We sell pallet trucks and handling aids from a catalogue to small factories and warehouses.
They ask for a driverless, laser-guided forklift that moves pallets between machines, floor places and low racks.

1. It carries 1,500 kg, with the load's centre 500 mm from the fork face, and sets it down at any height up to 2,000 mm. A full load reaches the top within 25 s.
2. It takes 1,000 × 1,200 mm pallets from the 1,000 mm end. That end has two openings, each 280 mm wide and 100 mm high, on either side of a 145 mm middle block. No bottom boards cross them.
3. With the forks down it is at most 1,850 mm long and 1,000 mm wide, and passes a 2,300 mm doorway. It weighs at most 900 kg empty, for customers' goods lifts.
4. It turns round, pallet included, inside a 2,400 mm circle.
5. It drives at 4.5 km/h or more on smooth indoor concrete, and climbs short 4 % ramps fully laden.
6. It runs five hours between charges, with eight full lifts an hour and a fifth of the time spent driving, and goes to its charger by itself.
7. People walk in the same aisles. It must satisfy ISO 3691-4.
8. If it fails in an aisle, one person must be able to lower the load and free the truck for towing without taking covers off.
9. We expect to sell 300 a year. Works cost should stay under 16,000 euros, and tooling under 30,000 euros in all.
10. Our works has lathes, machining centres, a paint line, welding bays, saws, press brakes, laser and plasma cutters and an assembly hall with a crane. Suppliers nearby offer castings, forgings, gear cutting, plastics moulding and forming, heat treatment, circuit boards, hydraulics and electrics.

The designer's answer:

**Where 1,500 kg can stand**

The load is nearly twice the truck's likely weight, so I start with where it rests. In a counterbalanced truck the load's centre would lie about 600 mm ahead of the front axle. The length limit leaves about 700 mm of body, so the truck's own centre sits at most 500 mm behind that axle. It would need 1,500 × 600 / 500 = 1,800 kg, and the limit is 900. Legs beside the pallet make the truck about 1,200 mm wide, against 1,000. So the legs go into the pallet's openings, under the forks.

That fixes the forks' form. A solid fork and a leg don't fit one above the other in 100 mm. Each fork is therefore an inverted channel, 180 wide and 70 high, bent from 6 mm S355, and it comes down over its leg. Lowered, its top is at 90 and the leg's at 75. The forks stand 640 across, which leaves 32 mm to the pallet's outer blocks, and a pallet camera corrects the approach. At the heel each fork passes 7.35 kN × 500 mm = 3.7 kN m into two 20 mm ribs that run up into the carriage.

I put the load rollers' pivot 506 mm from the fork face, almost under the load's centre. The drive wheel then keeps the same load, empty or laden: about 4.7 kN by my weight estimate. Each leg carries about 8.2 kN, half the load and half of 1.7 kN from the truck. A rocking bogie shares this between two rollers, 4.1 kN each, on rollers rated for 550 kg. The leg is 120 × 50 mm plate. Where its sweep into the mast's root begins, it sees 8.2 kN × 566 mm / 50,000 mm³ = 93 MPa of plain bending. The step outward to the mast adds twist, and I estimate 155 MPa at the sweep itself, so that has a 55 mm radius and a dressed edge.

**Turning on one wheel**

Two driven wheels without steering would need load rollers that swivel, and there is no room for those inside a fork. With fixed rollers, one wheel must steer. At 90° the truck turns about the point between its bogies. The farthest corner of the bumper is 1,050 mm from there, so the circle is 2,100 mm.

The wheel has a 210 mm tyre and a bought 24:1 gearbox under a 1.5 kW motor. Laden, the level floor asks about 0.45 kN at 2 % rolling resistance, and the motor gives 95 N m / 0.105 m = 0.9 kN continuously. A 4 % ramp asks 1.35 kN, which only the 2.3 kN peak covers. The spring-applied brake also gives 2.3 kN, so the laden truck stops from 1.5 m/s in about 1.1 m.

To steer, the whole unit turns in a crossed roller ring under the deck. Scrubbing the tyre on the spot takes about 4.7 kN × 0.8 × 25 mm = 94 N m. A 400 W servo gives 175 through a 40:1 reducer and a 22-tooth pinion on a 90-tooth ring. The ring's seat and the seats of the posts that set the gears' distance are milled into the deck. Welding would pull them out of true, so six M10 screws hold the deck. Two sprung casters beside the wheel keep the truck upright.

**Reaching 2,000 under a 2,300 doorway**

A pallet's feet hang 100 mm below the forks' tops, so forks that stopped at 2,000 would set nothing down above about 1,880. They rise to 2,120. The carriage's upper rollers are then at 2,633 mm, so a one-stage mast is too tall for the door. I nest an inner mast in an outer one and lift the carriage with two leaf chains over sheaves. That way 1,015 mm of ram gives 2,030 mm of fork travel, and the height encoder has 3 m of wire to follow it.

One central cylinder would need a 64 mm bore and would run into the guard round the steering gear, which reaches back through the bulkhead. Two 45 mm cylinders stand clear on either side, and the fork cables' energy chain hangs between them. At 125 bar they lift 2 × 1,590 mm² × 12.5 N/mm² / 2 × 0.92 = 18.3 kN. The load takes 14.7 and some 230 kg of carriage and mast 2.3, which leaves 1.3 for friction. The 3.5 cm³ pump raises the forks at 102 mm/s.

A 35 mm rod, 1,015 out and free at its head, would buckle at π²EI/4L² = 37 kN at best. It carries up to 22 at relief pressure. I want more than that, so two pilot pins under the mast's cap guide the crosshead.

The load's moment about the chains is 14.7 kN × 671 mm = 9.9 kN m. Four carriage rollers 490 mm apart take it, about 10.6 kN each with the carriage's own weight, and they bear 12.4.

**What 300 a year pays for**

The tooling limit rules out castings for the frame and an injection mould for a hood over a metre high. The chassis, mast and carriage are cut from plate and channel, welded, and machined mainly at seats. The hood is vacuum-formed ABS on one tool, which asks for 3° of draft, rounded edges and routed openings. Gearbox, cylinders, power pack, scanners and drives are bought.

The battery is 24 V, 150 Ah LiFePO4 at 45 kg. A lead battery would weigh some 80 kg more and use up most of what the mass limit leaves.

**People, cables and a dead truck**

Two safety scanners look out through slots in the skirt, 155 mm above the floor, and a pressure-sensitive bumper runs round the drive end. They don't cover the fork side well, so the truck is held to 0.3 m/s whenever the forks lead. That can still crush someone, so a safety scanner must watch the fork side too, from a place to be worked out. Two stop buttons, both wired into each of two relay loops, act on the drives, main contactor, lowering valve and brake. The navigation laser stands on a tower, above the lowered mast.

The motor's cables hang in a free loop of 340 mm, and the ends of the steering range need 230 and 285. A hatch in the left flank gives access to the hand lowering valve, the brake release and a charging socket. The brake release is a socket too, for a hand button on a 4 m lead that hangs by the charger: a button fixed behind the hatch would need a second person to hold it during towing. In service a bridging plug sits there, and without it the brake stays on.

**Building and servicing it**

The welded, painted chassis gets its charging contacts, deck, bogies and casters first. The slewing ring and gearbox come in from below, the motor from above. Cylinders, inner mast, carriage, crosshead and cap are lowered in from the top. Then come power pack, controls, battery, tower, skirts and bumper, and last the hood on twelve screws. With the hood off, the battery slides out to the right.

**Check against the brief**

1. Load and height: the lift force is met on paper, with 1.3 kN left for friction, and the rated lift is to be tested. Time to the top is 2,030 / 102 = 20 s against 25: met. With the forks' tops at 2,120 a pallet's feet are at 2,020, 20 mm above 2,000, but a full load leans them forward. Its 10.4 kN m, over an effective 896 mm of inner mast, bends that by 10.4 × 10⁶ × 896 / (210,000 × 5.24 × 10⁶) = 0.0085, which lowers the far feet, 1,413 mm away, by 12 mm. The mast rollers' play adds 4 mm, the forks 3, and the outer mast and the legs some 9 by my estimate. That makes 28 mm, so the far feet hang about 8 mm too low: setting a full load down at the very top is missed. The forks need some 30 mm more lift, and the rams half of that. Racks and machines must leave room below for the legs, over 80 mm high and 640 deep; where they don't, setting down there is missed. Do your customers' places leave it?
2. Pallet: met, with 10 mm above the forks and 32 beside them. They don't enter the 800 mm end of a Euro pallet.
3. Size: 1,670 × 900 × 2,056 mm, met. Mass: estimated at 810 kg, to be weighed.
4. Turning circle: 2,100 mm, met.
5. Speed: 5.4 km/h with the drive end leading, met. With the forks leading, or raised over 300 mm, it is 0.3 m/s, which misses the target. Safety asks for that limit, so the miss stays open until you answer: will full speed with only the drive end leading do? Ramps rely on peak torque, to be tested.
6. Five hours: lifting, driving and electronics average about 520 W, so 2.6 kWh of the battery's 3.6. The truck docks at 25 % charge, so it can use 2.7, which leaves almost no reserve: once the battery has aged by a twentieth, five hours are missed. It needs more capacity or a lower docking limit, to be worked out. The average is to be tested.
7. ISO 3691-4: missed while no scanner watches the fork side; the rest is to be tested. Laden at full lift I estimate that it tips at about 6.3°, so it must stand level there. A tilt sensor on the bulkhead is to block high lifts elsewhere; its limit, with braking counted in, has to be worked out.
8. Dead truck: lowering by hand needs no current, met. The brake release needs the battery or a supply at the charging socket, and works only while its hand button is held, which whoever tows can do. A drive wheel that has stopped at an angle can't be set straight from the hatch: partly missed. The steering needs a hand crank that works from outside, and its way to the reducer has to be worked out.
9. Cost: neither the works cost nor the tooling is costed yet, and both must be before release. Cut plate, one hood tool and a single traction drive serve it.

Two weak spots remain. The casters have only 2 mm of spring travel, and a 1 mm hollow under the drive wheel can move up to 2 kN of its load onto them. Full braking then takes a grip of 2.3 / 2.7 = 0.85, so the scanners' fields must allow for a skid, to be measured. And the raised mast blocks the laser's view astern, so the truck drives with its forks low and raises them only in front of the place that it serves.

The model that follows doesn't have the last 30 mm of lift, the fork-side scanner and the steering's hand crank yet. All three hold up its release, and so do the tilt sensor's limit, the skid test, your answers to the two questions and the other tests and sums named above.

design.py (build123d, millimetres) builds the pieces and their assembly, and ends with product, the parts list, where each made piece names the folder of its shop programs. Its other words: bodies: what moves as one, the first standing still; joins: how the copies of a body hold; joints: a tree, each at 0 in the pose drawn; stops: copies that meet at the end of a range; couples: gears, screws, belts and cables; followers: pushed along until they touch; rolls: how it runs on the floor; springs: their two ends; cables: drawn only; order: each copy with the way it comes from, and how far; show: about six seconds of the product at work; along: threaded on before the wire is fixed; carries: the load of its use; yearly: how many are made in a year; spec: the ratings, loads, sizes and flows of such a product; drives: what moves each axis; tools: tool points with their payload; unit: two parts of one bought reducer or screw. Part 1 of 6:

FILE: design.py
"""Laser-guided pallet stacker: 1,500 kg to 2,000 mm. +x is the drive end, +y its left, the forks point to -x."""

import functools
import math

from build123d import *


def sin(a):
    return math.sin(math.radians(a))


def cos(a):
    return math.cos(math.radians(a))


def tan(a):
    return math.tan(math.radians(a))


def ring_of(count, pcd, first=0):
    return [(pcd / 2 * cos(first + 360 * k / count), pcd / 2 * sin(first + 360 * k / count)) for k in range(count)]


def corners(a, b, at=(0, 0)):
    return [(at[0] + i * a / 2, at[1] + j * b / 2) for i in (1, -1) for j in (1, -1)]


def moved(points, at):
    return [(x + at[0], y + at[1]) for x, y in points]


SIDES = (1, -1)  # left, right
CLEAR = {3: 3.4, 4: 4.5, 5: 5.5, 6: 6.6, 8: 9, 10: 11, 12: 13}  # clearance holes
LEAD = 0.5  # lead-in chamfers

# Travel
FORK_LOW, FORK_HIGH, FORK_NOW = 90, 2120, 920  # top of the forks; a pallet's feet hang 100 lower
RAISED = FORK_NOW - FORK_LOW  # also the free lift: from here on the crosshead takes the inner mast along
RAM_OUT, STROKE = RAISED / 2, (FORK_HIGH - FORK_LOW) / 2
STEER_RANGE = 90

# Body outline
HALF_W, NOSE_X, NOSE_R, CORNER_R, DRAFT = 428, 338, 1500, 60, 3  # draft
HOOD_REAR, HOOD_FOOT, HOOD_WALL, HOOD_EDGE_R = 40, 247, 5, 15
BROW_X, BODY_TOP, SLOPE = 192, 1312, 51
NOTCH_X, NOTCH_INSET, NOTCH_R = 170, 7, 6  # the roof is open round mast and tower
RIB_RISE, RIB_RAMP, RIB_FADE, RIB_END_X = 5, 20, 2, 52  # the Y-shaped swage
RIB_LOW = [(0, 330), (80, 506), (182, 742), (323, 814), (400, 862), (450, 883), (750, 883)]  # its edges: (way round from the middle, height)
RIB_HIGH = [(0, 575), (20, 575), (110, 812), (286, 911), (400, 968), (450, 990), (750, 990)]
GROOVE_TOP, GROOVE_PITCH, GROOVE_COUNT, GROOVE_DEPTH, GROOVE_RAMP = 511, 32, 3, 4, 16
VENT_X, VENT_L, VENT_W, VENT_PITCH, VENT_SLANT = 132, 82, 6, 23.5, 9
VENT_GROUPS = [(1204, 5), (828, 6), (547, 9)]  # top slot, count
HANDLE_X, HANDLE_Z, HANDLE_FACE, HANDLE_CUT, HANDLE_DEPTH = 140, 1037, (120, 54), (106, 40), 20
LAMP_Y, LAMP_Z, LAMP_FACE, LAMP_CUT = 193, 1013, (134, 30), (120, 20)
HATCH_X, HATCH_Z, HATCH_FACE, HATCH_CUT = 140, 629, (164, 124), (148, 108)  # service hatch in the left flank
BAND_H, BAND_T = 33, 2
BLOCK_ZS, BLOCK_Y, BLOCK_T, BLOCK_FRONT = (337, 1000), 408, 15, 78
BROW_YS, BROW_SCREW_XS = (-275, -125, 125, 275), (138, 160)  # four pairs of screws along the roof
BROW_SCREWS = [(x, y) for y in BROW_YS for x in BROW_SCREW_XS]
BROW_BLOCK_H, BROW_LAP = 14, 26  # the blocks that they hold
PANEL_FILM = 0.8  # acrylic foam tape lets the hood expand under the steel panel
PANEL_T, PANEL_TOP, PANEL_SIDE, PANEL_CORNER, PANEL_LOW = 1.5, (340, -6), (352, -55), (300, -150), -217
SCREEN_AT, SCREEN_BEZEL, SCREEN_GLASS, SCREEN_CUT, SCREEN_H = (0, -106), (272, 193), (200, 140), (228, 162), 7
SCREEN_STUDS = corners(250, 120)
SELECTORS, STOP_BUTTONS, RESET = [(276, -52), (-276, -52)], [(277, -124), (-277, -124)], (-198, -52)
CONTROLS, BUTTON_HOLE, LEGEND_D, LEGEND_T = [*SELECTORS, *STOP_BUTTONS, RESET], 22.5, 62, 1
SPARE = -RESET[0], RESET[1]  # a sixth hole, closed by a plug
CONTROL_HOLES = [*CONTROLS, SPARE]
NUT_HOLE, HOOD_BOX_AT, HOOD_BOX = 42, (190, -110), (64, 56, 26)  # the ring nuts bear on the steel panel, with room for a socket
KEY_NOTCH = (3.2, 24.1)  # against turning, IEC 60947-5-1
SKIRT_T, SKIRT_END, SLOT_LOW, SLOT_HIGH, SLOT_FROM, SLOT_TO = 4, 148, 138, 172, 215, 622
SKIRT_SCREWS, BUMPER_SCREWS, BACKING_SCREW = (230, 333, 416, 630), (180, 340, 480, 590), 60  # way round from the middle
BUMPER_LOW, BUMPER_H, BUMPER_OUT, BUMPER_LEAD = 22, 32, 22, (-110, 40)
RAIL_T, RAIL_FOOT, RAIL_HOOK, BACKING_HALF, BACKING_T = 5, (2, 20), 0.8, 90, 12  # the bumper's rail
BEAM_WEB_Y, BEAM_TAIL_Y, CASTER_ROOM, DRIVER_WAY = 124, 416, 170, 16  # the beams behind the skirts
PLATE_W, PLATE_H, PLATE_T, PLATE_Z = 294, 160, 20, 146  # charging plate
BAR, PAD, BAR_T, BAR_SUNK, BAR_OFF, BAR_SCREW_Y, PAD_Y = (190, 28), (64, 18), 6, 3, 50, 70, 63
BAR_R, BAR_PLAY, PLATE_SCREWS, SUNK_HEAD = 5, 0.2, corners(170, 45), (10, 6)
NECK, COLLAR, STUD_L, LUG_T, POST_HOLE = (14, PLATE_T - BAR_SUNK), (20, 15), 12, 2, 32  # contact posts
POST_CORD, POST_GAP = 2.5, 2  # an O-ring under each post's collar, squeezed by a fifth
CHARGE_LUG, SIGNAL_LUG = (10, 36), (5, 26)  # barrel and reach
CONTACT_SCREWS = [*corners(2 * BAR_SCREW_Y, 2 * BAR_OFF), (PAD_Y, 0), (-PAD_Y, 0)]

# Chassis
GROUND, BASE_T = 25, 50
BASE_TOP = GROUND + BASE_T
LEG_Y, LEG_W, LEG_TIP, SHOE_X, LEG_RAMP, LEG_RAMP_A = 230, 120, -800, -520, 55, 28
ROOT_REAR, ROOT_R, ROOT_IN, ROOT_IN_R, ROOT_OUT = -45, 55, 222, 20, 352  # the leg's root, on which the mast stands
BOGIE_X, ROLLER_PITCH, ROLLER_D, ROLLER_W, AXLE_D, POCKET_W, POCKET_L = -666, 106, 80, 70, 20, 94, 198
ROCKER_T, ROCKER_END_R, ROCKER_LOW, ROCKER_TOP, ROCKER_BUSH, AXLE_END_D, WASHER_T = 10, 18, 20, 30, 23, 16, 1.5
ROCK, STOP_PIN, STOP_PIN_UP = 3, (8, 20), 25  # degrees each way: one roller climbs a step of 5.5
ROCKER_Y = ROLLER_W / 2 + WASHER_T + 0.1
BEARING_D, BEARING_W, BEARING_RACE, CORE_D = 47, 14, 28.6, 58  # bearing 6204
SILL_REAR, SILL_FRONT, FOOT_T, FOOT_Y = -82, -3, 15, 150
CHANNEL_W, CHANNEL_H, CHANNEL_T = 100, 40, 15  # mast rollers are bought in the grade that leaves 0.7 between the flanges
OUTER_X, OUTER_Y, INNER_X, SIDE_GAP, MAST_TOP = 58, 338, 53, 30, 1795  # inner mast
INNER_Y = OUTER_Y - CHANNEL_T - SIDE_GAP
MAST_REAR, WALL_X, RAM_FOOT = OUTER_X - CHANNEL_W / 2, OUTER_X + CHANNEL_W / 2, GROUND + FOOT_T
WALL_T, WALL_HALF, ARCH_HALF, ARCH_TOP = 15, 394, 105, 352  # bulkhead
FACE_X = WALL_X + WALL_T
CROSSBAR_H, MAST_STOP = 148, (240, 1684)
GUSSET_H, GUSSET_T, GUSSET_TOE, GUSSET_KNEE = 225, 40, (48, 8), (28, 29)  # behind the upright, and above the leg
POST_T, EYE_X, EYE_Y, EYE_T, ROOF_T, ROOF_HALF = 4, 79, 394, 25, 4, 413
DECK_Z, DECK_T, DECK_GAP, DECK_BORE, DECK_HALF, SLEW_SEAT = 270, 20, 8, 165, 250, 2
BEARER_Y, BEARER_T, BEARER_FRONT, DECK_SCREW_XS = 236, 25, 300, (145, 212, 279)
DECK_SCREWS = [(x, s * BEARER_Y) for s in SIDES for x in DECK_SCREW_XS]
DECK_TOP = DECK_Z + DECK_T
SHELF_Z, SHELF_T, SHELF_TAIL, SHELF_TAB = 193, 20, (45, 347), (24, 42)
NOSE_BACK, NOSE_T = 319, 6
ARM_Z, ARM_T, ARM_TIP, ARM_GLAND, STAY_D = 1622, 12, (152, 404), (146, 378), 10  # outrigger for the mast switch's cable

# Mast, cylinders and carriage (heights with the forks down)
CAP_T, TIE_Z, TIE_T, TIE_W, TIE_BACK, TIE_EAR = 12, 77, 20, 32, 6, 35
LUG_W, LUG_H, LUG_DEEP, OVERRUN = 18, 40, 12, 5
PILOT_Y, PILOT_D, PILOT_L, PILOT_POINT, PILOT_TAP = 140, 20, 485, (12, 12), 26
PILOT_BUSH, PILOT_FLANGE, PILOT_PLAY = 25, (32, 4), 0.3
CAP_Z = MAST_TOP - CAP_T
CAP_SCREWS, PILOTS = corners(CHANNEL_W - CHANNEL_T, 2 * (INNER_Y - 22)), [(0, s * PILOT_Y) for s in SIDES]
TRACK_ROLLER_D, TRACK_ROLLER_W, RACE_W, STUB_D, STUB_COLLAR, STUB_SPIGOT = 69.3, 23, 18, 35, 4, 25
MAST_ROLLER_ZS, CARRIAGE_ROLLER_ZS = (120, 725), (113, 603)  # the rated load puts 8.6 and 10.6 kN on rollers that bear 12.4
ROLLER_PLATE_TOP = CARRIAGE_ROLLER_ZS[1] + 37
MAST_RISE = FORK_HIGH - FORK_LOW + ROLLER_PLATE_TOP - CAP_Z  # the crosshead starts the inner mast; from a fork height of 1,546 the carriage carries it on
SIDE_ROLLER, SIDE_RACE, SIDE_PIN_D, SIDE_PLAY, SIDE_OFF = (26, 20), (14, 21.6), 8, 0.3, 66  # they run on the webs
SIDE_BLOCK, SIDE_WINDOW, SIDE_BOLTS, SHIM_T = (60, 56, 25), (22, 30), [(21, 15), (-21, 15)], 2  # shims of 0.5 to 4 take up what welding leaves
SIDE_PIN_Z, SIDE_PIN_M6, SIDE_LOCK = SIDE_GAP - SIDE_PLAY - SIDE_ROLLER[0] / 2 - SHIM_T, SIDE_PIN_D + 0.012, (SIDE_BOLTS[0][0], 0)  # a set screw keeps the pin in
MAST_SIDE_ZS, CARRIAGE_SIDE_ZS = [(low + SIDE_OFF, high - SIDE_OFF) for low, high in (MAST_ROLLER_ZS, CARRIAGE_ROLLER_ZS)]
RAM_Y, BARREL_D, BORE_D, ROD_D, BARREL_TOP, ROD_TOP, SPIGOT_D = 190, 55, 45, 35, 1145, 1150, 22
SHEAVE_Z, CHAIN_R, CHAIN_D, SHEAVE_W, SHEAVE_SEAT, PIN_D = 1272, 42, 12, 29, 47, 25
SHEAVE_RING_W = 30  # bearing NNF5005
YOKE_L, YOKE_W, YOKE_H, CHEEK_T, BEAM, BEAM_HALF = 45, 32, 35, 10, (60, 40, 4), RAM_Y + 36
BRACKET_Z, BRACKET_T, BRACKET_HALF, BRACKET_SCREW = 1090, 20, 39, 27
ANCHOR_STUD, ANCHOR_D, ANCHOR_PIN, ANCHOR_R, ANCHOR_DEEP = 90, 22, 22, 6, 13  # ISO 4347 allows fingers of R 6.35
CHAIN_PITCH, CHAIN_LINKS, TAKE_UP, ANCHOR_NUT = 12.7, 101, 40, 15  # the carriage's anchors take up 3 % of wear; a nut and the thread's relief lie under each head
ANCHOR_HEAD = ANCHOR_PIN + ANCHOR_R
ANCHOR_SLOT, ANCHOR_SLOT_Y, ANCHOR_HOLE, CHAIN_PIN_D = 5.2, 4.6, 5.2, 5.08  # for the inner link of leaf chain BL444
FORK_FACE, FORK_L, FORK_W, FORK_H, FORK_T, FORK_R, FORK_NOSE = -160, 1150, 180, 70, 6, 8, 120  # 640 across, for the 1000 x 1200 pallet of ISO 6780
FORK_TAPER, FORK_TIP_R, TONGUE_HALF, RIB_T, RIB_END = 20, 10, 74, 20, -900
RIB_GAP, RIB_HEEL, RIB_RAKE, RIB_R, DOUBLER_L, DOUBLER_W, DOUBLER_TAPER = 0.5, -87, 10, 8, 320, 60, 90
NOSE_BAR, NOSE_BAR_L, NOSE_BAR_LEAD = (15, 40), 95, 45
FACE_T, BACK_X, BACK_T, BACK_TOP, CARRIAGE_TOP, LID_T = 8, -75, 15, 470, 380, 6
CARRIAGE_LOW, WINDOW = BASE_TOP, (125, 225, 355)  # lowered, it stands on the sill; half width, foot and top of the window in its back
CARRIAGE_HALF = LEG_Y + FORK_W / 2
ROLLER_PLATE_Y, CHAIN_BAR_Z, CHAIN_BAR_T, CHAIN_BAR_X = INNER_Y - CHANNEL_T - SIDE_GAP - BACK_T, 125, 20, 22
HEEL, HEEL_Z, HEEL_PIN_Y, HEEL_TRAVEL, HEEL_PIN_D, HEEL_HOLE = (260, 80, 6), 115, 75, 25, 12, 14  # pressed home, the plate lies flat on the carriage's face
HEEL_SWITCH_X, HEEL_SENSE, HEEL_TRIP = -42, 2, 3  # the switch looks down on a pin's tail, which reaches it after 3; 22 are left, and stopping from 0.1 m/s takes 7
PALLET_CAMERA_Z, TIP_SENSOR_X = 315, -1215
CARRIAGE_CABLE_Z, RIB_WAY, TIE_NOTCH = 175, (-118, 240), (35, 24)
JUNCTION_Y, JUNCTION_H, JUNCTION_BOLTS = 140, 22, [(-16, 0), (-54, 0)]
LOOP_X, LOOP_R, LOOP_D, LOOP_BEND_Z, FORK_CABLE_D = 52, 55, 20, 165, 7  # the energy chain hangs in a U between the cylinders
END_ZS, END_LINK, END_BOLTS, END_CABLE_X, LOOP_ARM_T = (1215, 200), (36, 50), [(13, 0), (-13, 0)], 4.5, 6  # its ends on bulkhead and carriage

# Drive unit
STEER_X, WHEEL_D, WHEEL_W, RIM_D, BAND_D = 200, 210, 70, 160, 170
WHEEL_BOLTS, WHEEL_FACE, WHEEL_WEB, WHEEL_PILOT = ring_of(5, 74, 90), 22, 12, 50
HELICAL, BEVEL, LAYSHAFT_Y = 4, 6, 60  # the two stages of the gearbox
SLEW_BORE, SLEW_D, SLEW_H, SLEW_RACE = 90, 210, 25, 148  # crossed roller ring RU148
SLEW_TOP, SLEW_SEAT_D = DECK_Z + SLEW_SEAT, SLEW_D + 0.12
SLEW_Z = SLEW_TOP - SLEW_H
INNER_PCD, OUTER_PCD = 112, 187  # twelve holes each; the gearbox takes six screws
INNER_BOLTS, OUTER_BOLTS, MOTOR_BOLTS = ring_of(6, INNER_PCD), ring_of(12, OUTER_PCD), ring_of(4, 170, 45)
NECK_D, NECK_H, PILOT_H = 140, 33, 5
MODULE, RING_TEETH, PINION_TEETH, GEAR_W, BACKLASH = 2.5, 90, 22, 20, 0.15
GEAR_Z = SLEW_TOP + NECK_H
MOTOR_Z, MESH = GEAR_Z + GEAR_W, MODULE * (RING_TEETH + PINION_TEETH) / 2
MOTOR_D, MOTOR_H, BRAKE_H, BRAKE_BOLTS = 145, 205, 42, ring_of(3, 112, 60)
STRIKERS, ANGLE_SWITCH = [(103 * cos(a), 103 * sin(a)) for a in (15, -15)], (103 * cos(110), 103 * sin(110))
STOP_R, STOP_A = 97, 105  # the heads of three M12 screws end the steering at 94 degrees, past the angle switches
GEAR_STOP, DECK_STOPS = (STOP_R, 0), [(STOP_R * cos(STOP_A), s * STOP_R * sin(STOP_A)) for s in SIDES]
POST_H, MOUNT_T, POST_X, POST_YS, POST_SEAT, GEARHEAD_PILOT, ENCODER_PILOT = 52, 10, 60, (140, 198), (14, 5), 50, 36
MOUNT_Z = DECK_TOP + POST_H
STEER_POSTS = [(i * POST_X, -y) for y in POST_YS for i in SIDES]
ENCODER_POSTS = [(i * POST_X, POST_YS[0]) for i in SIDES]
GEARHEAD_BOLTS, ENCODER_BOLTS = ring_of(4, 70, 45), ring_of(3, 48, 90)
STEER_SHAFT, KEY_W, ENCODER_SHAFT = 20, 6, 10
CASTER_AT, CASTER_BOLTS, CASTER_D, CASTER_W, CASTER_TRAIL, CASTER_CROWN = (212, 232), corners(72, 76), 100, 40, 28, 118
CASTER_PLATE, CASTER_TRAVEL, CASTER_SHIM = (96, 100, 8), 2, 3  # shims of 0.5 to 5 set the casters' load, and follow the drive tyre's wear
GUARD_X, GUARD_HALF, GUARD_FOOT, GUARD_LOW, GUARD_TOP, GUARD_T = 78, 112, 28, 85, 355, 2
GUARD_BOLTS = corners(2 * GUARD_HALF + GUARD_FOOT + 4, 210, (0, 215))
SCANNER_AT, SCANNER_BOLTS = (226, 360), [(38, 0), (-38, 0)]
WIRE_X, WIRE_Y, WIRE_BOLTS = 29, -45, [(40, 0), (-40, 0)]
CLAMP_BOLTS, CLAMP_L, CLAMP_FOOT, BRAKE_CLAMP_X, TRAY_CLAMP_AT = [(0, 19), (0, -19)], 16, 5, 52, (166, -190)  # the motor's cables swing between two clamps
MOTOR_WAYS = [(8, 5, 611), (8, 5, 620), (8, 5, 629), (5, -5, 613), (5, -5, 625)]  # diameter, across, height: three phases, brake, encoder
SIDE_WAY, FRONT_WAY = (150, 378), (290, 190)  # ways for cables through deck and shelves
DECK_WAYS, SHELF_WAYS = [[(x, s * y) for s in SIDES for x, y in ways] for ways in ([FRONT_WAY], [SIDE_WAY, FRONT_WAY])]
SMALL_WAY, HEAD_WAY, DECK_WAY, WALL_WAY = 12, 18, 30, 36  # holes for the cable bushes

# Supply and control, as (y, z) on the bulkhead
BATTERY_Y, BATTERY_Z, BATTERY, TRAY_T, TRAY_FLANGE = -95, 645, (540, 300, 160), 4, 44
BATTERY_BOLTS = [(200, BATTERY[1] + 14), (-200, BATTERY[1] + 14)]
TRAY_BOLTS = [(y, -29) for y in (-170, -20, 230)]
PACK_AT, PACK_PLATE, PACK_MOUNTS, PACK_BOLTS, MOUNT_H = (290, 615), (206, 116, 6), corners(166, 76), [(28, 0), (-28, 0)], 20
TRACTION_AT, TRACTION_BOLTS, DRIVE_STUDS = (-300, 490), corners(130, 150), (-56, -28, 0, 28, 56)  # B+, B-, U, V, W
SERVO_AT, SERVO_BOLTS = (-300, 345), corners(134, 70)
CONTACTOR_ATS, CONTACTOR_BOLTS = [(215, 905), (305, 905)], [(0, 42), (0, -42)]  # main, charge
FUSES = {"Main": (275, (380, 905)), "Control": (15, (380, 790)), "Steering": (50, (-205, 530)), "Pump": (200, (260, 905)), "Charge": (125, (349, 905))}  # amperes, place
FUSE_ATS = [at for _, at in FUSES.values()]
CONVERTER_AT, RADIO_AT, SMALL_BOLTS = (100, 1215), (-100, 1215), [(62, 0), (-62, 0)]
TILT_AT, TILT_BOLTS = (-192, 1215), [(0, 28), (0, -28)]
FAN_Y, FAN_Z, FAN_X, FAN_BOLTS, FAN_FOOT_BOLTS, FAN_T = -392, 1200, 54, corners(71.5, 71.5), [(38, 25), (38, -25)], 2
RACK_Z, RACK, RACK_BOLTS, RACK_GAP = 1065, (700, 170, 6), corners(670, 140), 12
COMPUTER_AT, COMPUTER_BOLTS, PLC_AT, PLC_BOLTS = (-20, 0), corners(200, 100), (-255, 0), [(0, 58), (0, -58)]
BOARD_AT, BOARD, BOARD_BOLTS, BOARD_HOLE, BOARD_GAP = (255, 0), (130, 100, 1.6), corners(120, 90), 3.2, 8
PUMP_DRIVE_AT, PUMP_DRIVE_BOLTS, PUMP_STUDS = (138, 0), [(0, 68), (0, -68)], (-33, -11, 11, 33)  # B-, B+, M+, M-
BUSBAR_AT, BUSBAR_BOLTS, BUSBAR_STUDS = (-158, 0), [(0, 72), (0, -72)], (-48, -24, 0, 24, 48)
SERVICE, SERVICE_T, SERVICE_BOLT_ZS = (62, 125, 572, 686), 3, (596, 676)  # the panel behind the hatch, in x and z
SOCKET_AT, SOCKET, SOCKET_BOLTS, RELEASE_AT = (88, 648), (30, 34, 44), [(0, 23), (0, -23)], (88, 596)

# Sensor tower and head
TUBE, TUBE_T, TOWER_Y, TOWER_LEAN, TOWER_FOOT, TOWER_TOP, RAIL_Z = 40, 3, 228, 10, 1165, 1820, 1588
TOWER_BOLT_ZS, HEAD_BEAM, HEAD_HALF = (1195, 1275, 1675), (60, 50, 4), 165
HEAD_TOP, HEAD_X = TOWER_TOP + HEAD_BEAM[1], FACE_X + HEAD_BEAM[0] / 2
HEAD_CABLE_Z, HEAD_WAYS, LIDAR_WAY, LIDAR_SOCKET = HEAD_TOP - 19, (-80, 80), 100, (36, 50)
APRON_Z, APRON_LOW, APRON_T = 1700, 1604, 5
SPOT_AT, CAMERA_AT, APRON_BOLTS = (-84, 1722), (52, 1772), [(26, 0), (-26, 0)]
CAMERA_BOLTS = [(52, 0), (-52, 0)]
STACK_Y, ALARM_Y, BEACON_BOLTS = -100, -12, [(0, 31), (0, -31)]
LIDAR_X, HOUSING, HOUSING_T, HOUSING_R, HOUSING_PLATE, LEVEL_GAP, LEDGE_T, LEDGE_FRONT = 257, (122, 120, 162), 1.5, 2, 8, 17, 6, 305
HOUSING_Z = TOWER_TOP + LEVEL_GAP
LEVEL_BOLTS, LIDAR_BOLTS, HOUSING_SCREW_XS, LIDAR_HEAD = [(-38, 0), (38, 48), (38, -48)], corners(60, 60), (-48, 48), (50, 57)
LEVEL_STUD, ANTENNA_Y, ANTENNA = 40, 138, (44, 36)  # three studs level the lidar by 2 degrees each way

NOSE_CX, SIDE_A = NOSE_X - NOSE_R, 90 - DRAFT
CORNER_A = math.degrees(math.asin((HALF_W * cos(DRAFT) + (HOOD_REAR - NOSE_CX) * sin(DRAFT) - CORNER_R) / (NOSE_R - CORNER_R))) - DRAFT
CORNER_X, CORNER_Y = NOSE_CX + (NOSE_R - CORNER_R) * cos(CORNER_A), (NOSE_R - CORNER_R) * sin(CORNER_A)
CORNER_FROM = NOSE_R * math.radians(CORNER_A)
CORNER_TO = CORNER_FROM + CORNER_R * math.radians(SIDE_A - CORNER_A)
CONSOLE = Plane((BROW_X, 0, BODY_TOP), x_dir=(0, 1, 0), z_dir=(sin(SLOPE), 0, cos(SLOPE)))
ROOF = Plane((BROW_X, 0, BODY_TOP), x_dir=(0, 1, 0), z_dir=(sin(DRAFT), 0, cos(DRAFT)))


# ---------------------------------------------------------------- places

def front(x, y=0, z=0):
    return Plane((x, y, z), x_dir=(0, 1, 0), z_dir=(1, 0, 0)).location


def rear(x, y=0, z=0):
    return Plane((x, y, z), x_dir=(0, -1, 0), z_dir=(-1, 0, 0)).location


def side(s, x, y, z):
    """Facing left (s = 1) or right (s = -1)."""
    return Plane((x, y, z), x_dir=(-s, 0, 0), z_dir=(0, s, 0)).location


def down(x, y, z):
    return Plane((x, y, z), x_dir=(1, 0, 0), z_dir=(0, 0, -1)).location


def lying(s, z, t):
    """A flat piece drawn for the left side; on the right it lies turned over."""
    return Pos(0, 0, z) if s > 0 else down(0, 0, z + t)


def lengthwise(y, t, z=0):
    """A plate drawn in x and z, its middle at y."""
    return side(-1, 0, y + t / 2, z)


def on(place, points, height=0):
    return [place * Pos(x, y, height) for x, y in points]


def heading(way):
    """The angle of the body's outward normal, so far round from the middle of the front."""
    w = abs(way)
    return math.copysign(math.degrees(w / NOSE_R) if w < CORNER_FROM else min(CORNER_A + math.degrees((w - CORNER_FROM) / CORNER_R), SIDE_A), way)


def rim(way, out=0):
    """The point of the body's outline so far round from the middle, and so far outside it."""
    w, a = abs(way), abs(heading(way))
    x, y, r = (NOSE_CX, 0, NOSE_R) if w < CORNER_FROM else (CORNER_X, CORNER_Y, CORNER_R)
    back = max(w - CORNER_TO, 0)
    return x + (r + out) * cos(a) - back * sin(a), math.copysign(y + (r + out) * sin(a) + back * cos(a), way)


def way_to(x, out=0):
    """How far round the body's side passes x."""
    return CORNER_TO + (rim(CORNER_TO, out)[0] - x) / cos(DRAFT)


def on_rim(way, z, out=0):
    a = heading(way)
    return Plane((*rim(way, out), z), x_dir=(-sin(a), cos(a), 0), z_dir=(cos(a), sin(a), 0)).location


def tower_y(z):
    return TOWER_Y - (z - BODY_TOP) * tan(TOWER_LEAN)


# ---------------------------------------------------------------- features

def holes(points, d):
    with Locations(*points):
        Circle(d / 2, mode=Mode.SUBTRACT)


def patch(x0, x1, y0, y1, r=0, mode=Mode.ADD):
    with Locations(((x0 + x1) / 2, (y0 + y1) / 2)):
        RectangleRounded(abs(x1 - x0), abs(y1 - y0), r, mode=mode) if r else Rectangle(abs(x1 - x0), abs(y1 - y0), mode=mode)


def block(x0, x1, y0, y1, z0, z1, r=0, mode=Mode.ADD):
    with BuildSketch(Plane.XY.offset(z0)) as s:
        patch(x0, x1, y0, y1, r)
    extrude(s.sketch, z1 - z0, mode=mode)


def boss(places, d, height, mode=Mode.ADD):
    with Locations(*places):
        Cylinder(d / 2, height, align=(Align.CENTER, Align.CENTER, Align.MIN), mode=mode)


def bore(places, d, depth):
    """Holes into faces whose normals are the places' z."""
    with Locations(*places):
        Cylinder(d / 2, depth, align=(Align.CENTER, Align.CENTER, Align.MAX), mode=Mode.SUBTRACT)


def sink(places, d):
    """The seat of an ISO 10642 head."""
    with Locations(*places):
        Cone(d / 2, 1.12 * d, 0.62 * d, align=(Align.CENTER, Align.CENTER, Align.MAX), mode=Mode.SUBTRACT)


def at_height(points, z):
    return [(x, y, z) for x, y in points]


def turned(*profile, mode=Mode.ADD, at=Location()):
    """A revolve about z of the corners (diameter, z)."""
    with BuildSketch(Plane.XZ) as s:
        Polygon(*[(d / 2, z) for d, z in profile], align=None)
    revolve(at * s.sketch, Axis(at), mode=mode)


def sleeve(inside, outside, length, lead=LEAD):
    turned((inside + 2 * lead, 0), (outside - 2 * lead, 0), (outside, lead), (outside, length - lead), (outside - 2 * lead, length), (inside + 2 * lead, length), (inside, length - lead), (inside, lead))


def folded(points, t, r):
    """The section of a bent sheet, t thick to the left of the line through points, with inside radius r."""
    line = [Vector(p) for p in points]
    ways = [(b - a).normalized() for a, b in zip(line, line[1:])]
    lefts = [Vector(-w.Y, w.X) for w in ways]
    other = [p + (m + n) / (1 + m.dot(n)) * t for p, m, n in zip(line, [lefts[0], *lefts], [*lefts, lefts[-1]])]
    with BuildSketch() as s:
        Polygon(*line, *other[::-1], align=None)
        for p, q, u, v in zip(line[1:], other[1:], ways, ways[1:]):
            for corner, radius in zip((p, q) if u.cross(v).Z > 0 else (q, p), (r + t, r)):
                fillet(s.vertices().sort_by_distance(corner)[0], radius)
    return s.sketch


def plan(out, rear_x):
    """The body seen from above, so far outside its outline, from rear_x forward."""
    end = way_to(rear_x, out)
    with BuildSketch() as s:
        with BuildLine():
            ThreePointArc(rim(-CORNER_FROM, out), rim(0, out), rim(CORNER_FROM, out))
            for k in SIDES:
                ThreePointArc(*[rim(k * w, out) for w in (CORNER_FROM, (CORNER_FROM + CORNER_TO) / 2, CORNER_TO)])
                Line(rim(k * CORNER_TO, out), rim(k * end, out))
            Line(rim(end, out), rim(-end, out))
        make_face()
    return s.sketch


def strip(inside, outside, first, last):
    """A band along the body's outline, between two ways round."""
    stations = [first, *[w for w in (-CORNER_TO, -CORNER_FROM, CORNER_FROM, CORNER_TO) if first < w < last], last]
    with BuildSketch() as s:
        with BuildLine():
            for out in (inside, outside):
                for a, b in zip(stations, stations[1:]):
                    if abs(a + b) / 2 > CORNER_TO:
                        Line(rim(a, out), rim(b, out))
                    else:
                        ThreePointArc(rim(a, out), rim((a + b) / 2, out), rim(b, out))
            for w in (first, last):
                Line(rim(w, inside), rim(w, outside))
        make_face()
    return s.sketch


def box_section(w, h, wall):
    with BuildSketch() as s:
        RectangleRounded(w, h, 2 * wall)
        RectangleRounded(w - 2 * wall, h - 2 * wall, wall, mode=Mode.SUBTRACT)
    return s.sketch


def gear_outline(teeth):
    """Involute spur teeth, 20 degrees, with a tooth on +x."""
    pitch = MODULE * teeth / 2
    base, tip, root = pitch * cos(20), pitch + MODULE, pitch - 1.25 * MODULE

    def involute(r):
        a = math.acos(min(base / r, 1))
        return math.degrees(math.tan(a) - a)

    def flank(r, k, s):
        a = 360 * k / teeth + s * (90 / teeth - math.degrees(BACKLASH / 2 / pitch) + involute(pitch) - involute(r))
        return r * cos(a), r * sin(a)

    foot = max(base, root)
    with BuildSketch() as s:
        with BuildLine():
            for k in range(teeth):
                for way in SIDES:
                    ThreePointArc(*[flank(r, k, way) for r in (foot, pitch, tip)])
                    if foot > root:
                        Line(flank(root, k, way), flank(foot, k, way))
                Line(flank(tip, k, -1), flank(tip, k, 1))
                Line(flank(root, k, 1), flank(root, k + 1, -1))
        make_face()
    return s.sketch


# ---------------------------------------------------------------- chassis, welded

def make_sill():
    with BuildPart() as p:
        block(SILL_REAR, SILL_FRONT, LEG_W / 2 - LEG_Y, LEG_Y - LEG_W / 2, 0, BASE_T)
        bore(on(front(SILL_FRONT, WIRE_Y, BASE_T / 2), WIRE_BOLTS), 5, 14)
    return p.part


LEG_SCREW_Y = (LEG_W + POCKET_W) / 4


def make_leg():
    """Sweeps outward into its root and runs on under the mast at full thickness, so that the upright stands on it. The edge of the sweep is dressed."""
    with BuildPart() as p:
        with BuildSketch():
            patch(SHOE_X, SILL_FRONT, LEG_Y - LEG_W / 2, LEG_Y + LEG_W / 2)
            patch(ROOT_REAR, MAST_REAR - 4, LEG_Y, ROOT_OUT)
            patch(SILL_FRONT, WALL_X, ROOT_IN, OUTER_Y)
            for corner, r in (((ROOT_REAR, LEG_Y + LEG_W / 2, 0), ROOT_R), ((SILL_FRONT, ROOT_IN, 0), ROOT_IN_R)):
                fillet(vertices().sort_by_distance(corner)[0], r)
        extrude(amount=BASE_T)
    return p.part


def make_leg_shoe():
    with BuildPart() as p:
        with BuildSketch():
            patch(LEG_TIP + LEG_W / 2, SHOE_X, -LEG_W / 2, LEG_W / 2)
            with Locations((LEG_TIP + LEG_W / 2, 0)):
                Circle(LEG_W / 2)
            patch(BOGIE_X - POCKET_L / 2, BOGIE_X + POCKET_L / 2, -POCKET_W / 2, POCKET_W / 2, 10, Mode.SUBTRACT)
        extrude(amount=BASE_T)
        split(bisect_by=Plane((LEG_TIP + LEG_RAMP, 0, 0), z_dir=(sin(LEG_RAMP_A), 0, cos(LEG_RAMP_A))))
        bore([side(1, BOGIE_X, LEG_W / 2, ROLLER_D / 2 - GROUND)], AXLE_D, LEG_W)
        bore([side(-1, BOGIE_X, -LEG_W / 2, ROLLER_D / 2 - GROUND + STOP_PIN_UP)], *STOP_PIN)
        bore([(BOGIE_X, LEG_SCREW_Y, BASE_T)], 6, BASE_T - ROLLER_D / 2 + GROUND)
    return p.part


def make_foot_plate():
    with BuildPart() as p:
        with BuildSketch():
            patch(SILL_FRONT - INNER_X, WALL_X - INNER_X, FOOT_Y - RAM_Y, ROOT_IN - RAM_Y)
            fillet(vertices().group_by(Axis.X)[0].sort_by(Axis.Y)[-1], ROOT_IN_R + 1)  # clears the leg's inside corner
            holes([(0, 0)], CLEAR[8])
        extrude(amount=FOOT_T)
    return p.part


def channel(length):
    """Mast section: its back on y = 0, open toward +y."""
    with BuildSketch() as s:
        patch(-CHANNEL_W / 2, CHANNEL_W / 2, 0, CHANNEL_H)
        patch(CHANNEL_T - CHANNEL_W / 2, CHANNEL_W / 2 - CHANNEL_T, CHANNEL_T, CHANNEL_H, mode=Mode.SUBTRACT)
    extrude(s.sketch, length)


MAST_SWITCH_Z = MAST_ROLLER_ZS[1] + MAST_RISE + 25


def make_outer_upright(switch=False):
    with BuildPart() as p:
        channel(MAST_TOP - BASE_TOP)
        if switch:
            bore([side(-1, 0, 0, MAST_SWITCH_Z - BASE_TOP)], 12, CHANNEL_T)
    return p.part


def make_switch_upright():
    return make_outer_upright(switch=True)


def make_mast_gusset():
    """As wide as the upright's flange; its low toe eases the load into the leg."""
    (toe, toe_h), (knee, knee_h) = GUSSET_TOE, GUSSET_KNEE
    with BuildPart() as p:
        with BuildSketch():
            Polygon((0, 0), (0, GUSSET_H), (-15, GUSSET_H), (-knee, knee_h), (-toe, toe_h), (-toe, 0), align=None)
            fillet(vertices().sort_by_distance((-knee, knee_h, 0))[0], 30)
        extrude(amount=GUSSET_T)
    return p.part


TOWER_BOLTS = [(s * tower_y(z), z) for z in TOWER_BOLT_ZS for s in SIDES]
BRACKET_BOLTS = [(s * RAM_Y + k * BRACKET_SCREW, BRACKET_Z + BRACKET_T / 2) for s in SIDES for k in SIDES]
HOSE_HOLE, WIRE_HOLE, LOOP_HOLE, SERVICE_HOLE = (135, 567), (-150, 400), (0, 1275), (366, 712)
WALL_WAYS = [HOSE_HOLE, WIRE_HOLE, LOOP_HOLE, SERVICE_HOLE]
UNIT_BOLTS = [*moved(SERVO_BOLTS, SERVO_AT), *[b for at in CONTACTOR_ATS + FUSE_ATS for b in moved(CONTACTOR_BOLTS, at)], *moved(SMALL_BOLTS, CONVERTER_AT), *moved(SMALL_BOLTS, RADIO_AT), *moved(TILT_BOLTS, TILT_AT)]
WALL_TAPS = {
    5: [*UNIT_BOLTS, *moved(FAN_FOOT_BOLTS, (FAN_Y, FAN_Z)), *GUARD_BOLTS],
    6: [*moved(TRACTION_BOLTS, TRACTION_AT), *moved(RACK_BOLTS, (0, RACK_Z))],
    8: [*moved(BATTERY_BOLTS + TRAY_BOLTS, (BATTERY_Y, BATTERY_Z)), *moved(PACK_MOUNTS, PACK_AT), *TOWER_BOLTS[:4]],
}


def make_bulkhead():
    with BuildPart() as p:
        with BuildSketch():
            patch(-WALL_HALF, WALL_HALF, GROUND, BODY_TOP - ROOF_T)
            patch(-ARCH_HALF, ARCH_HALF, -50, ARCH_TOP, 20, Mode.SUBTRACT)
            for s in SIDES:
                patch(s * (SHELF_TAIL[1] - 1), s * (WALL_HALF + 10), SLOT_LOW - 8, SHELF_Z + SHELF_T, mode=Mode.SUBTRACT)
            holes(WALL_WAYS, WALL_WAY)
            holes(BRACKET_BOLTS, CLEAR[10])
            for d, points in WALL_TAPS.items():
                holes(points, d)
        extrude(amount=WALL_T)
        bore([front(WALL_HALF, z, WALL_T / 2) for z in SERVICE_BOLT_ZS], 5, 14)
    return p.part


def make_top_crossbar():
    with BuildPart() as p:
        with BuildSketch():
            patch(-OUTER_Y, OUTER_Y, MAST_TOP - CROSSBAR_H, MAST_TOP)
            holes(TOWER_BOLTS[4:], 8)
            holes([(s * MAST_STOP[0], MAST_STOP[1]) for s in SIDES], 12)
        extrude(amount=WALL_T)
    return p.part


POST_SEATS = moved(STEER_POSTS + ENCODER_POSTS, (STEER_X, 0))


def make_deck():
    """Screwed on, never welded, so that its milled seats stay true: H7 for the slewing ring below and for the posts above."""
    with BuildPart() as p:
        with BuildSketch():
            add(plan(-DECK_GAP, FACE_X + 1))
            patch(0, NOSE_X, -DECK_HALF, DECK_HALF, mode=Mode.INTERSECT)
            patch(STEER_X - SLEW_D / 2 - 8, FACE_X + 20, 8 - ARCH_HALF, ARCH_HALF - 8, 12)
            holes([(STEER_X, 0)], DECK_BORE)
            holes(moved(OUTER_BOLTS, (STEER_X, 0)) + POST_SEATS, 8)
            holes(moved(DECK_STOPS, (STEER_X, 0)), 12)
            holes(DECK_SCREWS, CLEAR[10])
            holes(DECK_WAYS, DECK_WAY)
        extrude(amount=DECK_T)
        boss([(STEER_X, 0)], SLEW_SEAT_D, SLEW_SEAT, Mode.SUBTRACT)
        bore(at_height(POST_SEATS, DECK_T), *POST_SEAT)
    return p.part


BEARER_H = DECK_Z - SHELF_Z - SHELF_T


def make_deck_bearer():
    with BuildPart() as p:
        block(FACE_X, BEARER_FRONT, 0, BEARER_H, 0, BEARER_T)
        bore([side(1, x, BEARER_H, BEARER_T / 2) for x in DECK_SCREW_XS], 10, 26)
    return p.part


def make_loop_bracket():
    """Stands off the bulkhead's back, for the energy chain's fixed end."""
    with BuildPart() as p:
        with BuildSketch():
            patch(LOOP_X - END_LINK[0] / 2 - 2, WALL_X, -END_LINK[1] / 2, END_LINK[1] / 2)
            holes(moved(END_BOLTS, (LOOP_X, 0)), 4)
        extrude(amount=LOOP_ARM_T)
    return p.part


def make_corner_shelf():
    with BuildPart() as p:
        with BuildSketch():
            add(plan(-SKIRT_T, SHELF_TAIL[0]))
            patch(0, NOSE_X, -HALF_W, PLATE_W / 2, mode=Mode.SUBTRACT)
            patch(0, FACE_X, 0, SHELF_TAIL[1], mode=Mode.SUBTRACT)
            patch(NOSE_BACK - SHELF_TAB[0], NOSE_BACK, PLATE_W / 2 - SHELF_TAB[1], PLATE_W / 2)  # backs the nose plate
            holes(moved(CASTER_BOLTS, CASTER_AT), 8)
            holes(moved(SCANNER_BOLTS, SCANNER_AT), 5)
            holes([SIDE_WAY, FRONT_WAY], DECK_WAY)
        extrude(amount=SHELF_T)
        bore([on_rim(w, SHELF_T / 2, 1 - SKIRT_T) for w in SKIRT_SCREWS], 6, 15)
    return p.part


def make_nose_plate():
    with BuildPart() as p:
        with BuildSketch():
            patch(-PLATE_W / 2, PLATE_W / 2, GROUND - PLATE_Z, DECK_Z - 2 - PLATE_Z)
            holes(CONTACT_SCREWS, POST_HOLE)
            holes(PLATE_SCREWS, 5)
            holes([(BUMPER_LEAD[0], BUMPER_LEAD[1] - PLATE_Z)], SMALL_WAY)
        extrude(amount=NOSE_T)
    return p.part


def make_bumper_backing():
    """Carries the bumper's rail between the skirts."""
    with BuildPart() as p:
        with BuildSketch():
            add(plan(0, FACE_X))
            patch(NOSE_BACK + NOSE_T, NOSE_X + 10, -BACKING_HALF, BACKING_HALF, mode=Mode.INTERSECT)
        extrude(amount=BACKING_T)
        bore([on_rim(s * BACKING_SCREW, BACKING_T / 2, 1) for s in SIDES], 4, 20)
    return p.part


def make_bumper_beam():
    """Backs skirt and bumper from the nose plate round the corner to the side post; it reaches the bulkhead on both sides of the caster."""
    with BuildPart() as p:
        with BuildSketch():
            add(plan(-SKIRT_T, SHELF_TAIL[0]))
            patch(MAST_REAR + POST_T, FACE_X, WALL_HALF, BEAM_TAIL_Y)
            patch(0, NOSE_X, -HALF_W, BEAM_WEB_Y, mode=Mode.SUBTRACT)
            patch(0, FACE_X, 0, WALL_HALF, mode=Mode.SUBTRACT)
            patch(NOSE_BACK, NOSE_X, 0, PLATE_W / 2, mode=Mode.SUBTRACT)
            patch(0, CASTER_AT[0], CASTER_AT[1] - CASTER_ROOM / 2, CASTER_AT[1] + CASTER_ROOM / 2, mode=Mode.SUBTRACT)
            holes([CASTER_AT], CASTER_ROOM)
            holes(moved(SCANNER_BOLTS, SCANNER_AT), DRIVER_WAY)
        extrude(amount=BACKING_T)
        bore([on_rim(w, BACKING_T / 2, 1 - SKIRT_T) for w in BUMPER_SCREWS], 4, 13)
    return p.part


POST_LINE = [(HOOD_REAR - 1, HALF_W), (MAST_REAR, HALF_W), (MAST_REAR, OUTER_Y)]


def make_side_post():
    with BuildPart() as p:
        extrude(folded(POST_LINE, POST_T, POST_T), BODY_TOP - GROUND)
        bore([rear(MAST_REAR, BLOCK_Y, z - GROUND) for z in BLOCK_ZS], CLEAR[6], POST_T)
    return p.part


def make_eye_plate():
    with BuildPart() as p:
        with BuildSketch():
            patch(MAST_REAR + POST_T, WALL_X, OUTER_Y, ROOF_HALF)
            holes([(EYE_X, EYE_Y)], 16)
        extrude(amount=EYE_T)
    return p.part


def make_roof_plate():
    with BuildPart() as p:
        with BuildSketch():
            patch(WALL_X, NOTCH_X - 2, -ROOF_HALF, ROOF_HALF)
            for s in SIDES:
                patch(FACE_X, NOTCH_X, s * TOWER_Y - 23, s * TOWER_Y + 23, mode=Mode.SUBTRACT)
            holes([ARM_GLAND], SMALL_WAY)
            holes(BROW_SCREWS, CLEAR[5])
        extrude(amount=ROOF_T)
    return p.part


def make_outrigger():
    with BuildPart() as p:
        with BuildSketch():
            Polygon((WALL_X - 28, OUTER_Y), (WALL_X, OUTER_Y), (ARM_TIP[0] + 12, ARM_GLAND[1] - 8), (ARM_TIP[0] + 12, ROOF_HALF + 2), (ARM_TIP[0] - 14, ROOF_HALF + 2), align=None)
            holes([ARM_GLAND], 12)
        extrude(amount=ARM_T)
    return p.part


def make_outrigger_stay():
    with BuildPart() as p:
        boss([(0, 0)], STAY_D, ARM_Z - BODY_TOP)
    return p.part


# ---------------------------------------------------------------- inner mast and cylinders

def make_inner_upright(s=1):
    with BuildPart() as p:
        channel(CAP_Z - BASE_TOP)
        bore([(x, INNER_Y - y, CAP_Z - BASE_TOP) for x, y in CAP_SCREWS if y > 0], 8, 25)
        x = s * (INNER_X - OUTER_X)
        bore([side(-1, x, 0, z - BASE_TOP) for z in MAST_ROLLER_ZS], STUB_SPIGOT, CHANNEL_T)
        bore([b for z in MAST_SIDE_ZS for b in on(side(-1, x, 0, z - BASE_TOP), SIDE_BOLTS)], 6, CHANNEL_T)
    return p.part


def make_lower_tie():
    """Lies behind the inner uprights, so that the chain anchors' studs pass in front of it."""
    foot = INNER_Y - CHANNEL_H
    with BuildPart() as p:
        with BuildSketch():
            patch(-TIE_BACK - TIE_W, 0, -foot - TIE_EAR, foot + TIE_EAR)
            patch(-TIE_BACK, TIE_W, -foot, foot, 5, Mode.SUBTRACT)
        extrude(amount=TIE_T)
    return p.part


LUG_TOP = MAST_STOP[1] - 6 - MAST_RISE - OVERRUN


def make_mast_lug():
    """Just past the cylinders' stroke it meets a stop screw, so the inner mast can't be dragged out."""
    with BuildPart() as p:
        block(-LUG_DEEP / 2, LUG_DEEP / 2, -LUG_H / 2, LUG_H / 2, 0, LUG_W)
    return p.part


def make_mast_cap():
    with BuildPart() as p:
        with BuildSketch():
            patch(-CHANNEL_W / 2 - 8, CHANNEL_W / 2 + 3, -INNER_Y, INNER_Y, 4)
            holes(CAP_SCREWS, CLEAR[8])
            holes(PILOTS, CLEAR[10])
        extrude(amount=CAP_T)
        sink(at_height(PILOTS, CAP_T), 10)
        sink(at_height(CAP_SCREWS, CAP_T), 8)
    return p.part


def make_pilot_pin():
    """Its faced end is screwed under the cap. It guides the rods' heads against buckling, and stays in its bush with the forks down."""
    tip, long = PILOT_POINT
    with BuildPart() as p:
        turned((0, -PILOT_L), (tip, -PILOT_L), (PILOT_D, long - PILOT_L), (PILOT_D, 0), (0, 0))
        bore([(0, 0, 0)], 10, PILOT_TAP)
    return p.part


PILOT_GRIP = BEAM[1] + 0.5


def make_pilot_bush():
    """Greased; it runs through both walls of the beam, between its flange, on which the cap rests, and a DIN 471 ring 25 x 1.2."""
    inside, d, (flange, t), end = PILOT_D + PILOT_PLAY, PILOT_BUSH - 0.04, PILOT_FLANGE, -PILOT_GRIP - 4
    with BuildPart() as p:
        turned((inside, end), (d - 2 * LEAD, end), (d, end + LEAD), (d, -PILOT_GRIP - 1.3), (23.9, -PILOT_GRIP - 1.3), (23.9, -PILOT_GRIP), (d, -PILOT_GRIP), (d, 0),
               (flange, 0), (flange, t), (inside + 2, t), (inside, t - 1))
    return p.part


def make_roller_stub():
    """Its spigot sits in a reamed hole; it is welded round the collar and at the spigot's end, which is ground flush. Groove for a DIN 471 ring 35 x 1.5."""
    seat, spigot, groove, end = STUB_D + 0.02, STUB_SPIGOT - 0.04, STUB_COLLAR + RACE_W, STUB_COLLAR + TRACK_ROLLER_W - 1
    with BuildPart() as p:
        turned((0, -CHANNEL_T), (spigot - 6, -CHANNEL_T), (spigot, 3 - CHANNEL_T), (spigot, 0), (45, 0), (45, STUB_COLLAR), (seat, STUB_COLLAR),
               (seat, groove), (33, groove), (33, groove + 1.6), (seat, groove + 1.6), (seat, end - LEAD), (seat - 2 * LEAD, end), (0, end))
    return p.part


def make_side_block():
    w, h, t = SIDE_BLOCK
    with BuildPart() as p:
        with BuildSketch():
            RectangleRounded(w, h, 4)
            RectangleRounded(*SIDE_WINDOW, 2, mode=Mode.SUBTRACT)
            holes(SIDE_BOLTS, CLEAR[6])
        extrude(amount=t)
        sink(at_height(SIDE_BOLTS, t), 6)
        bore([front(w / 2, 0, SIDE_PIN_Z)], SIDE_PIN_D, w)
        bore([(*SIDE_LOCK, t)], 4, t - SIDE_PIN_Z)
    return p.part

def make_side_shim():
    with BuildPart() as p:
        with BuildSketch():
            RectangleRounded(*SIDE_BLOCK[:2], 4)
            holes(SIDE_BOLTS, CLEAR[6])
        extrude(amount=SHIM_T)
    return p.part


def make_side_pin():
    d, half = SIDE_PIN_M6, SIDE_BLOCK[0] / 2
    with BuildPart() as p:
        turned((0, -half), (d - 1, -half), (d, 1.6 - half), (d, half - 1.6), (d - 1, half), (0, half))
    return p.part


def make_side_race():
    """With the two washers that keep the outer ring on it."""
    (d, w), inside = SIDE_RACE, SIDE_ROLLER[1] / 2 + 0.1
    with BuildPart() as p:
        turned((SIDE_PIN_D + 0.02, -w / 2), (d + 5, -w / 2), (d + 5, -inside), (d, -inside), (d, inside), (d + 5, inside), (d + 5, w / 2), (SIDE_PIN_D + 0.02, w / 2))
    return p.part


def make_side_roller():
    with BuildPart() as p:
        sleeve(SIDE_RACE[0] + 0.1, *SIDE_ROLLER)
    return p.part


def make_track_race():
    with BuildPart() as p:
        sleeve(STUB_D, 48, RACE_W)
    return p.part


def make_track_roller():
    with BuildPart() as p:
        sleeve(48.1, TRACK_ROLLER_D, TRACK_ROLLER_W, 1.5)
    return p.part


PISTON_LOW, PISTON_H = 15, 30


def make_cylinder_barrel():
    top = BARREL_TOP - RAM_FOOT
    gland = PISTON_LOW + PISTON_H + STROKE
    with BuildPart() as p:
        turned((0, 0), (BARREL_D, 0), (BARREL_D, top - 2), (BARREL_D - 4, top), (ROD_D + 0.1, top), (ROD_D + 0.1, gland), (BORE_D + 0.1, gland), (BORE_D + 0.1, PISTON_LOW), (0, PISTON_LOW))
        block(-15, 15, -BARREL_D / 2 - 40, 4 - BARREL_D / 2, 10, 45, 3)  # G3/8 port with its hose-burst valve
        bore([down(0, 0, 0)], 8, 12)
    return p.part


def make_cylinder_rod():
    shoulder = ROD_TOP - RAM_FOOT
    with BuildPart() as p:
        turned((0, PISTON_LOW), (BORE_D, PISTON_LOW), (BORE_D, PISTON_LOW + PISTON_H), (ROD_D, PISTON_LOW + PISTON_H), (ROD_D, shoulder), (SPIGOT_D - 0.1, shoulder), (SPIGOT_D - 0.1, shoulder + 29), (SPIGOT_D - 2, shoulder + 30), (0, shoulder + 30))
    return p.part


def make_cylinder_bracket():
    """Holds the barrel's head and anchors the chain."""
    with BuildPart() as p:
        with BuildSketch():
            patch(-18, WALL_X - INNER_X, -BRACKET_HALF, BRACKET_HALF)
            holes([(0, 0)], BARREL_D + 0.6)
            holes([(CHAIN_R, 0)], CLEAR[12])
        extrude(amount=BRACKET_T)
        bore([front(WALL_X - INNER_X, k * BRACKET_SCREW, BRACKET_T / 2) for k in SIDES], 10, 24)
    return p.part


def make_chain_anchor():
    """Three rounded fingers hold the pin in fourfold shear and clear the next link; the M12 stud sets the chain's length."""
    root = ANCHOR_HEAD - ANCHOR_DEEP
    with BuildPart() as p:
        turned((0, -ANCHOR_STUD), (10, -ANCHOR_STUD), (12, 1 - ANCHOR_STUD), (12, -4), (9.4, -4), (9.4, 0), (ANCHOR_D, 0), (ANCHOR_D, ANCHOR_HEAD), (0, ANCHOR_HEAD))
        with BuildSketch(Plane.XZ):
            patch(-ANCHOR_D, ANCHOR_D, root, ANCHOR_HEAD + 1)
            patch(-ANCHOR_R, ANCHOR_R, root, ANCHOR_PIN, mode=Mode.SUBTRACT)
            holes([(0, ANCHOR_PIN)], 2 * ANCHOR_R)
        extrude(amount=ANCHOR_D, both=True, mode=Mode.SUBTRACT)
        for y in (ANCHOR_SLOT_Y, -ANCHOR_SLOT_Y):
            block(-ANCHOR_D, ANCHOR_D, y - ANCHOR_SLOT / 2, y + ANCHOR_SLOT / 2, root, ANCHOR_HEAD, mode=Mode.SUBTRACT)
        bore([side(1, 0, ANCHOR_D / 2, ANCHOR_PIN)], ANCHOR_HOLE, ANCHOR_D)
    return p.part


def make_crosshead_beam():
    with BuildPart() as p:
        extrude(box_section(*BEAM), BEAM_HALF, both=True)
        bore([side(1, 0, BEAM[1] / 2, s * PILOT_Y) for s in SIDES], PILOT_BUSH, BEAM[1])
    return p.part


BEAM_Z = CAP_Z - RAM_OUT - PILOT_FLANGE[1] - BEAM[1]


def make_crosshead_cheek():
    with BuildPart() as p:
        with BuildSketch():
            low, top = ROD_TOP - SHEAVE_Z, BEAM_Z - SHEAVE_Z
            Polygon((-24, top), (-28, 0), (-28, low), (28, low), (28, 0), (24, top), align=None)
            holes([(0, 0)], PIN_D)
        extrude(amount=CHEEK_T)
    return p.part


def make_rod_block():
    with BuildPart() as p:
        block(-YOKE_L / 2, YOKE_L / 2, -YOKE_W / 2, YOKE_W / 2, 0, YOKE_H)
        bore([(0, 0, YOKE_H)], SPIGOT_D, YOKE_H)
        bore([rear(-YOKE_L / 2, 0, YOKE_H / 2)], 8, YOKE_L / 2)
    return p.part


def make_sheave():
    tread, rim_d, flange = 2 * CHAIN_R - CHAIN_D, 2 * CHAIN_R + 2, 3.5
    with BuildPart() as p:
        turned((SHEAVE_SEAT + 1, 0), (rim_d - 1, 0), (rim_d, LEAD), (rim_d, flange), (tread, flange), (tread, SHEAVE_W - flange), (rim_d, SHEAVE_W - flange), (rim_d, SHEAVE_W - LEAD),
               (rim_d - 1, SHEAVE_W), (SHEAVE_SEAT + 1, SHEAVE_W), (SHEAVE_SEAT - 0.025, SHEAVE_W - LEAD), (SHEAVE_SEAT - 0.025, LEAD))
    return p.part


def make_sheave_inner_ring():
    with BuildPart() as p:
        sleeve(PIN_D, 34, SHEAVE_RING_W)
    return p.part


def make_sheave_outer_ring():
    with BuildPart() as p:
        sleeve(34.1, SHEAVE_SEAT, SHEAVE_W)
    return p.part


PIN_GRIP = YOKE_W + 2 * CHEEK_T + 0.5


def make_sheave_pin():
    """Groove for a DIN 471 ring 25 x 1.2."""
    d, end = PIN_D - 0.04, PIN_GRIP + 5
    with BuildPart() as p:
        turned((0, -4), (31, -4), (32, -3.5), (32, 0), (d, 0), (d, PIN_GRIP), (23.9, PIN_GRIP), (23.9, PIN_GRIP + 1.3), (d, PIN_GRIP + 1.3), (d, end - 1), (d - 2, end), (0, end))
    return p.part


# ---------------------------------------------------------------- carriage and forks

FORK_LINE = [(FORK_W / 2, -FORK_H), (FORK_W / 2, 0), (-FORK_W / 2, 0), (-FORK_W / 2, -FORK_H)]
TIP_BOLTS = [(15, 0), (-15, 0)]


def make_fork():
    """An inverted channel along z, from the tip to the heel at z = 0."""
    tip, point = -FORK_L, TONGUE_HALF - FORK_NOSE * tan(FORK_TAPER)
    with BuildPart() as p:
        extrude(Pos(0, 0, tip) * folded(FORK_LINE, FORK_T, FORK_R), FORK_L + FACE_T)
        with BuildSketch(Plane.XZ):
            patch(-FORK_W, FORK_W, tip - 1, tip + FORK_NOSE)
            Polygon((-TONGUE_HALF, tip + FORK_NOSE), (-point, tip), (point, tip), (TONGUE_HALF, tip + FORK_NOSE), align=None, mode=Mode.SUBTRACT)
            fillet(vertices().group_by(Axis.Y)[1], FORK_TIP_R)
        extrude(amount=FORK_H, mode=Mode.SUBTRACT)
        with BuildSketch(Plane.YZ):
            Polygon((-FORK_H, tip + FORK_NOSE + 160), (-FORK_H, tip + FORK_NOSE), (-NOSE_BAR[1], tip + FORK_NOSE), align=None)
        extrude(amount=FORK_W, both=True, mode=Mode.SUBTRACT)
        places = [side(1, y, 0, TIP_SENSOR_X - FORK_FACE) for y, _ in TIP_BOLTS]
        bore(places, CLEAR[4], FORK_T)
        sink(places, 4)
    return p.part


def make_nose_bar(s=1):
    """Leads a fork's side wall into its tip, and stiffens the tongue; along z, from its mitre on the wall's end."""
    w, h = NOSE_BAR
    with BuildPart() as p:
        block(-w / 2, w / 2, -h / 2, h / 2, -NOSE_BAR_L - h, w)
        split(bisect_by=Plane((0, 0, 0), z_dir=(-s * tan(FORK_TAPER), 0, 1)), keep=Keep.BOTTOM)
        split(bisect_by=Plane((0, 0, -NOSE_BAR_L), z_dir=(-s * tan(NOSE_BAR_LEAD), tan(NOSE_BAR_LEAD), 1)), keep=Keep.TOP)
    return p.part


RIB_Y = FORK_W / 2 - FORK_T - RIB_GAP - RIB_T  # its inner face, from the fork's middle


def make_fork_rib():
    top, low, heel = FORK_LOW - 2 * FORK_T, FORK_LOW - FORK_H, FORK_FACE + FACE_T
    with BuildPart() as p:
        with BuildSketch():
            Polygon((RIB_END, top), (RIB_END, top - 15), (RIB_END + 400, low), (RIB_HEEL - RIB_RAKE, low), (RIB_HEEL, top), (BACK_X, top), (BACK_X, CARRIAGE_TOP), (heel, CARRIAGE_TOP), (heel, top), align=None)
            fillet(vertices().sort_by_distance((RIB_HEEL, top, 0))[0], RIB_R)
            holes([RIB_WAY], 20)
        extrude(amount=RIB_T)
    return p.part
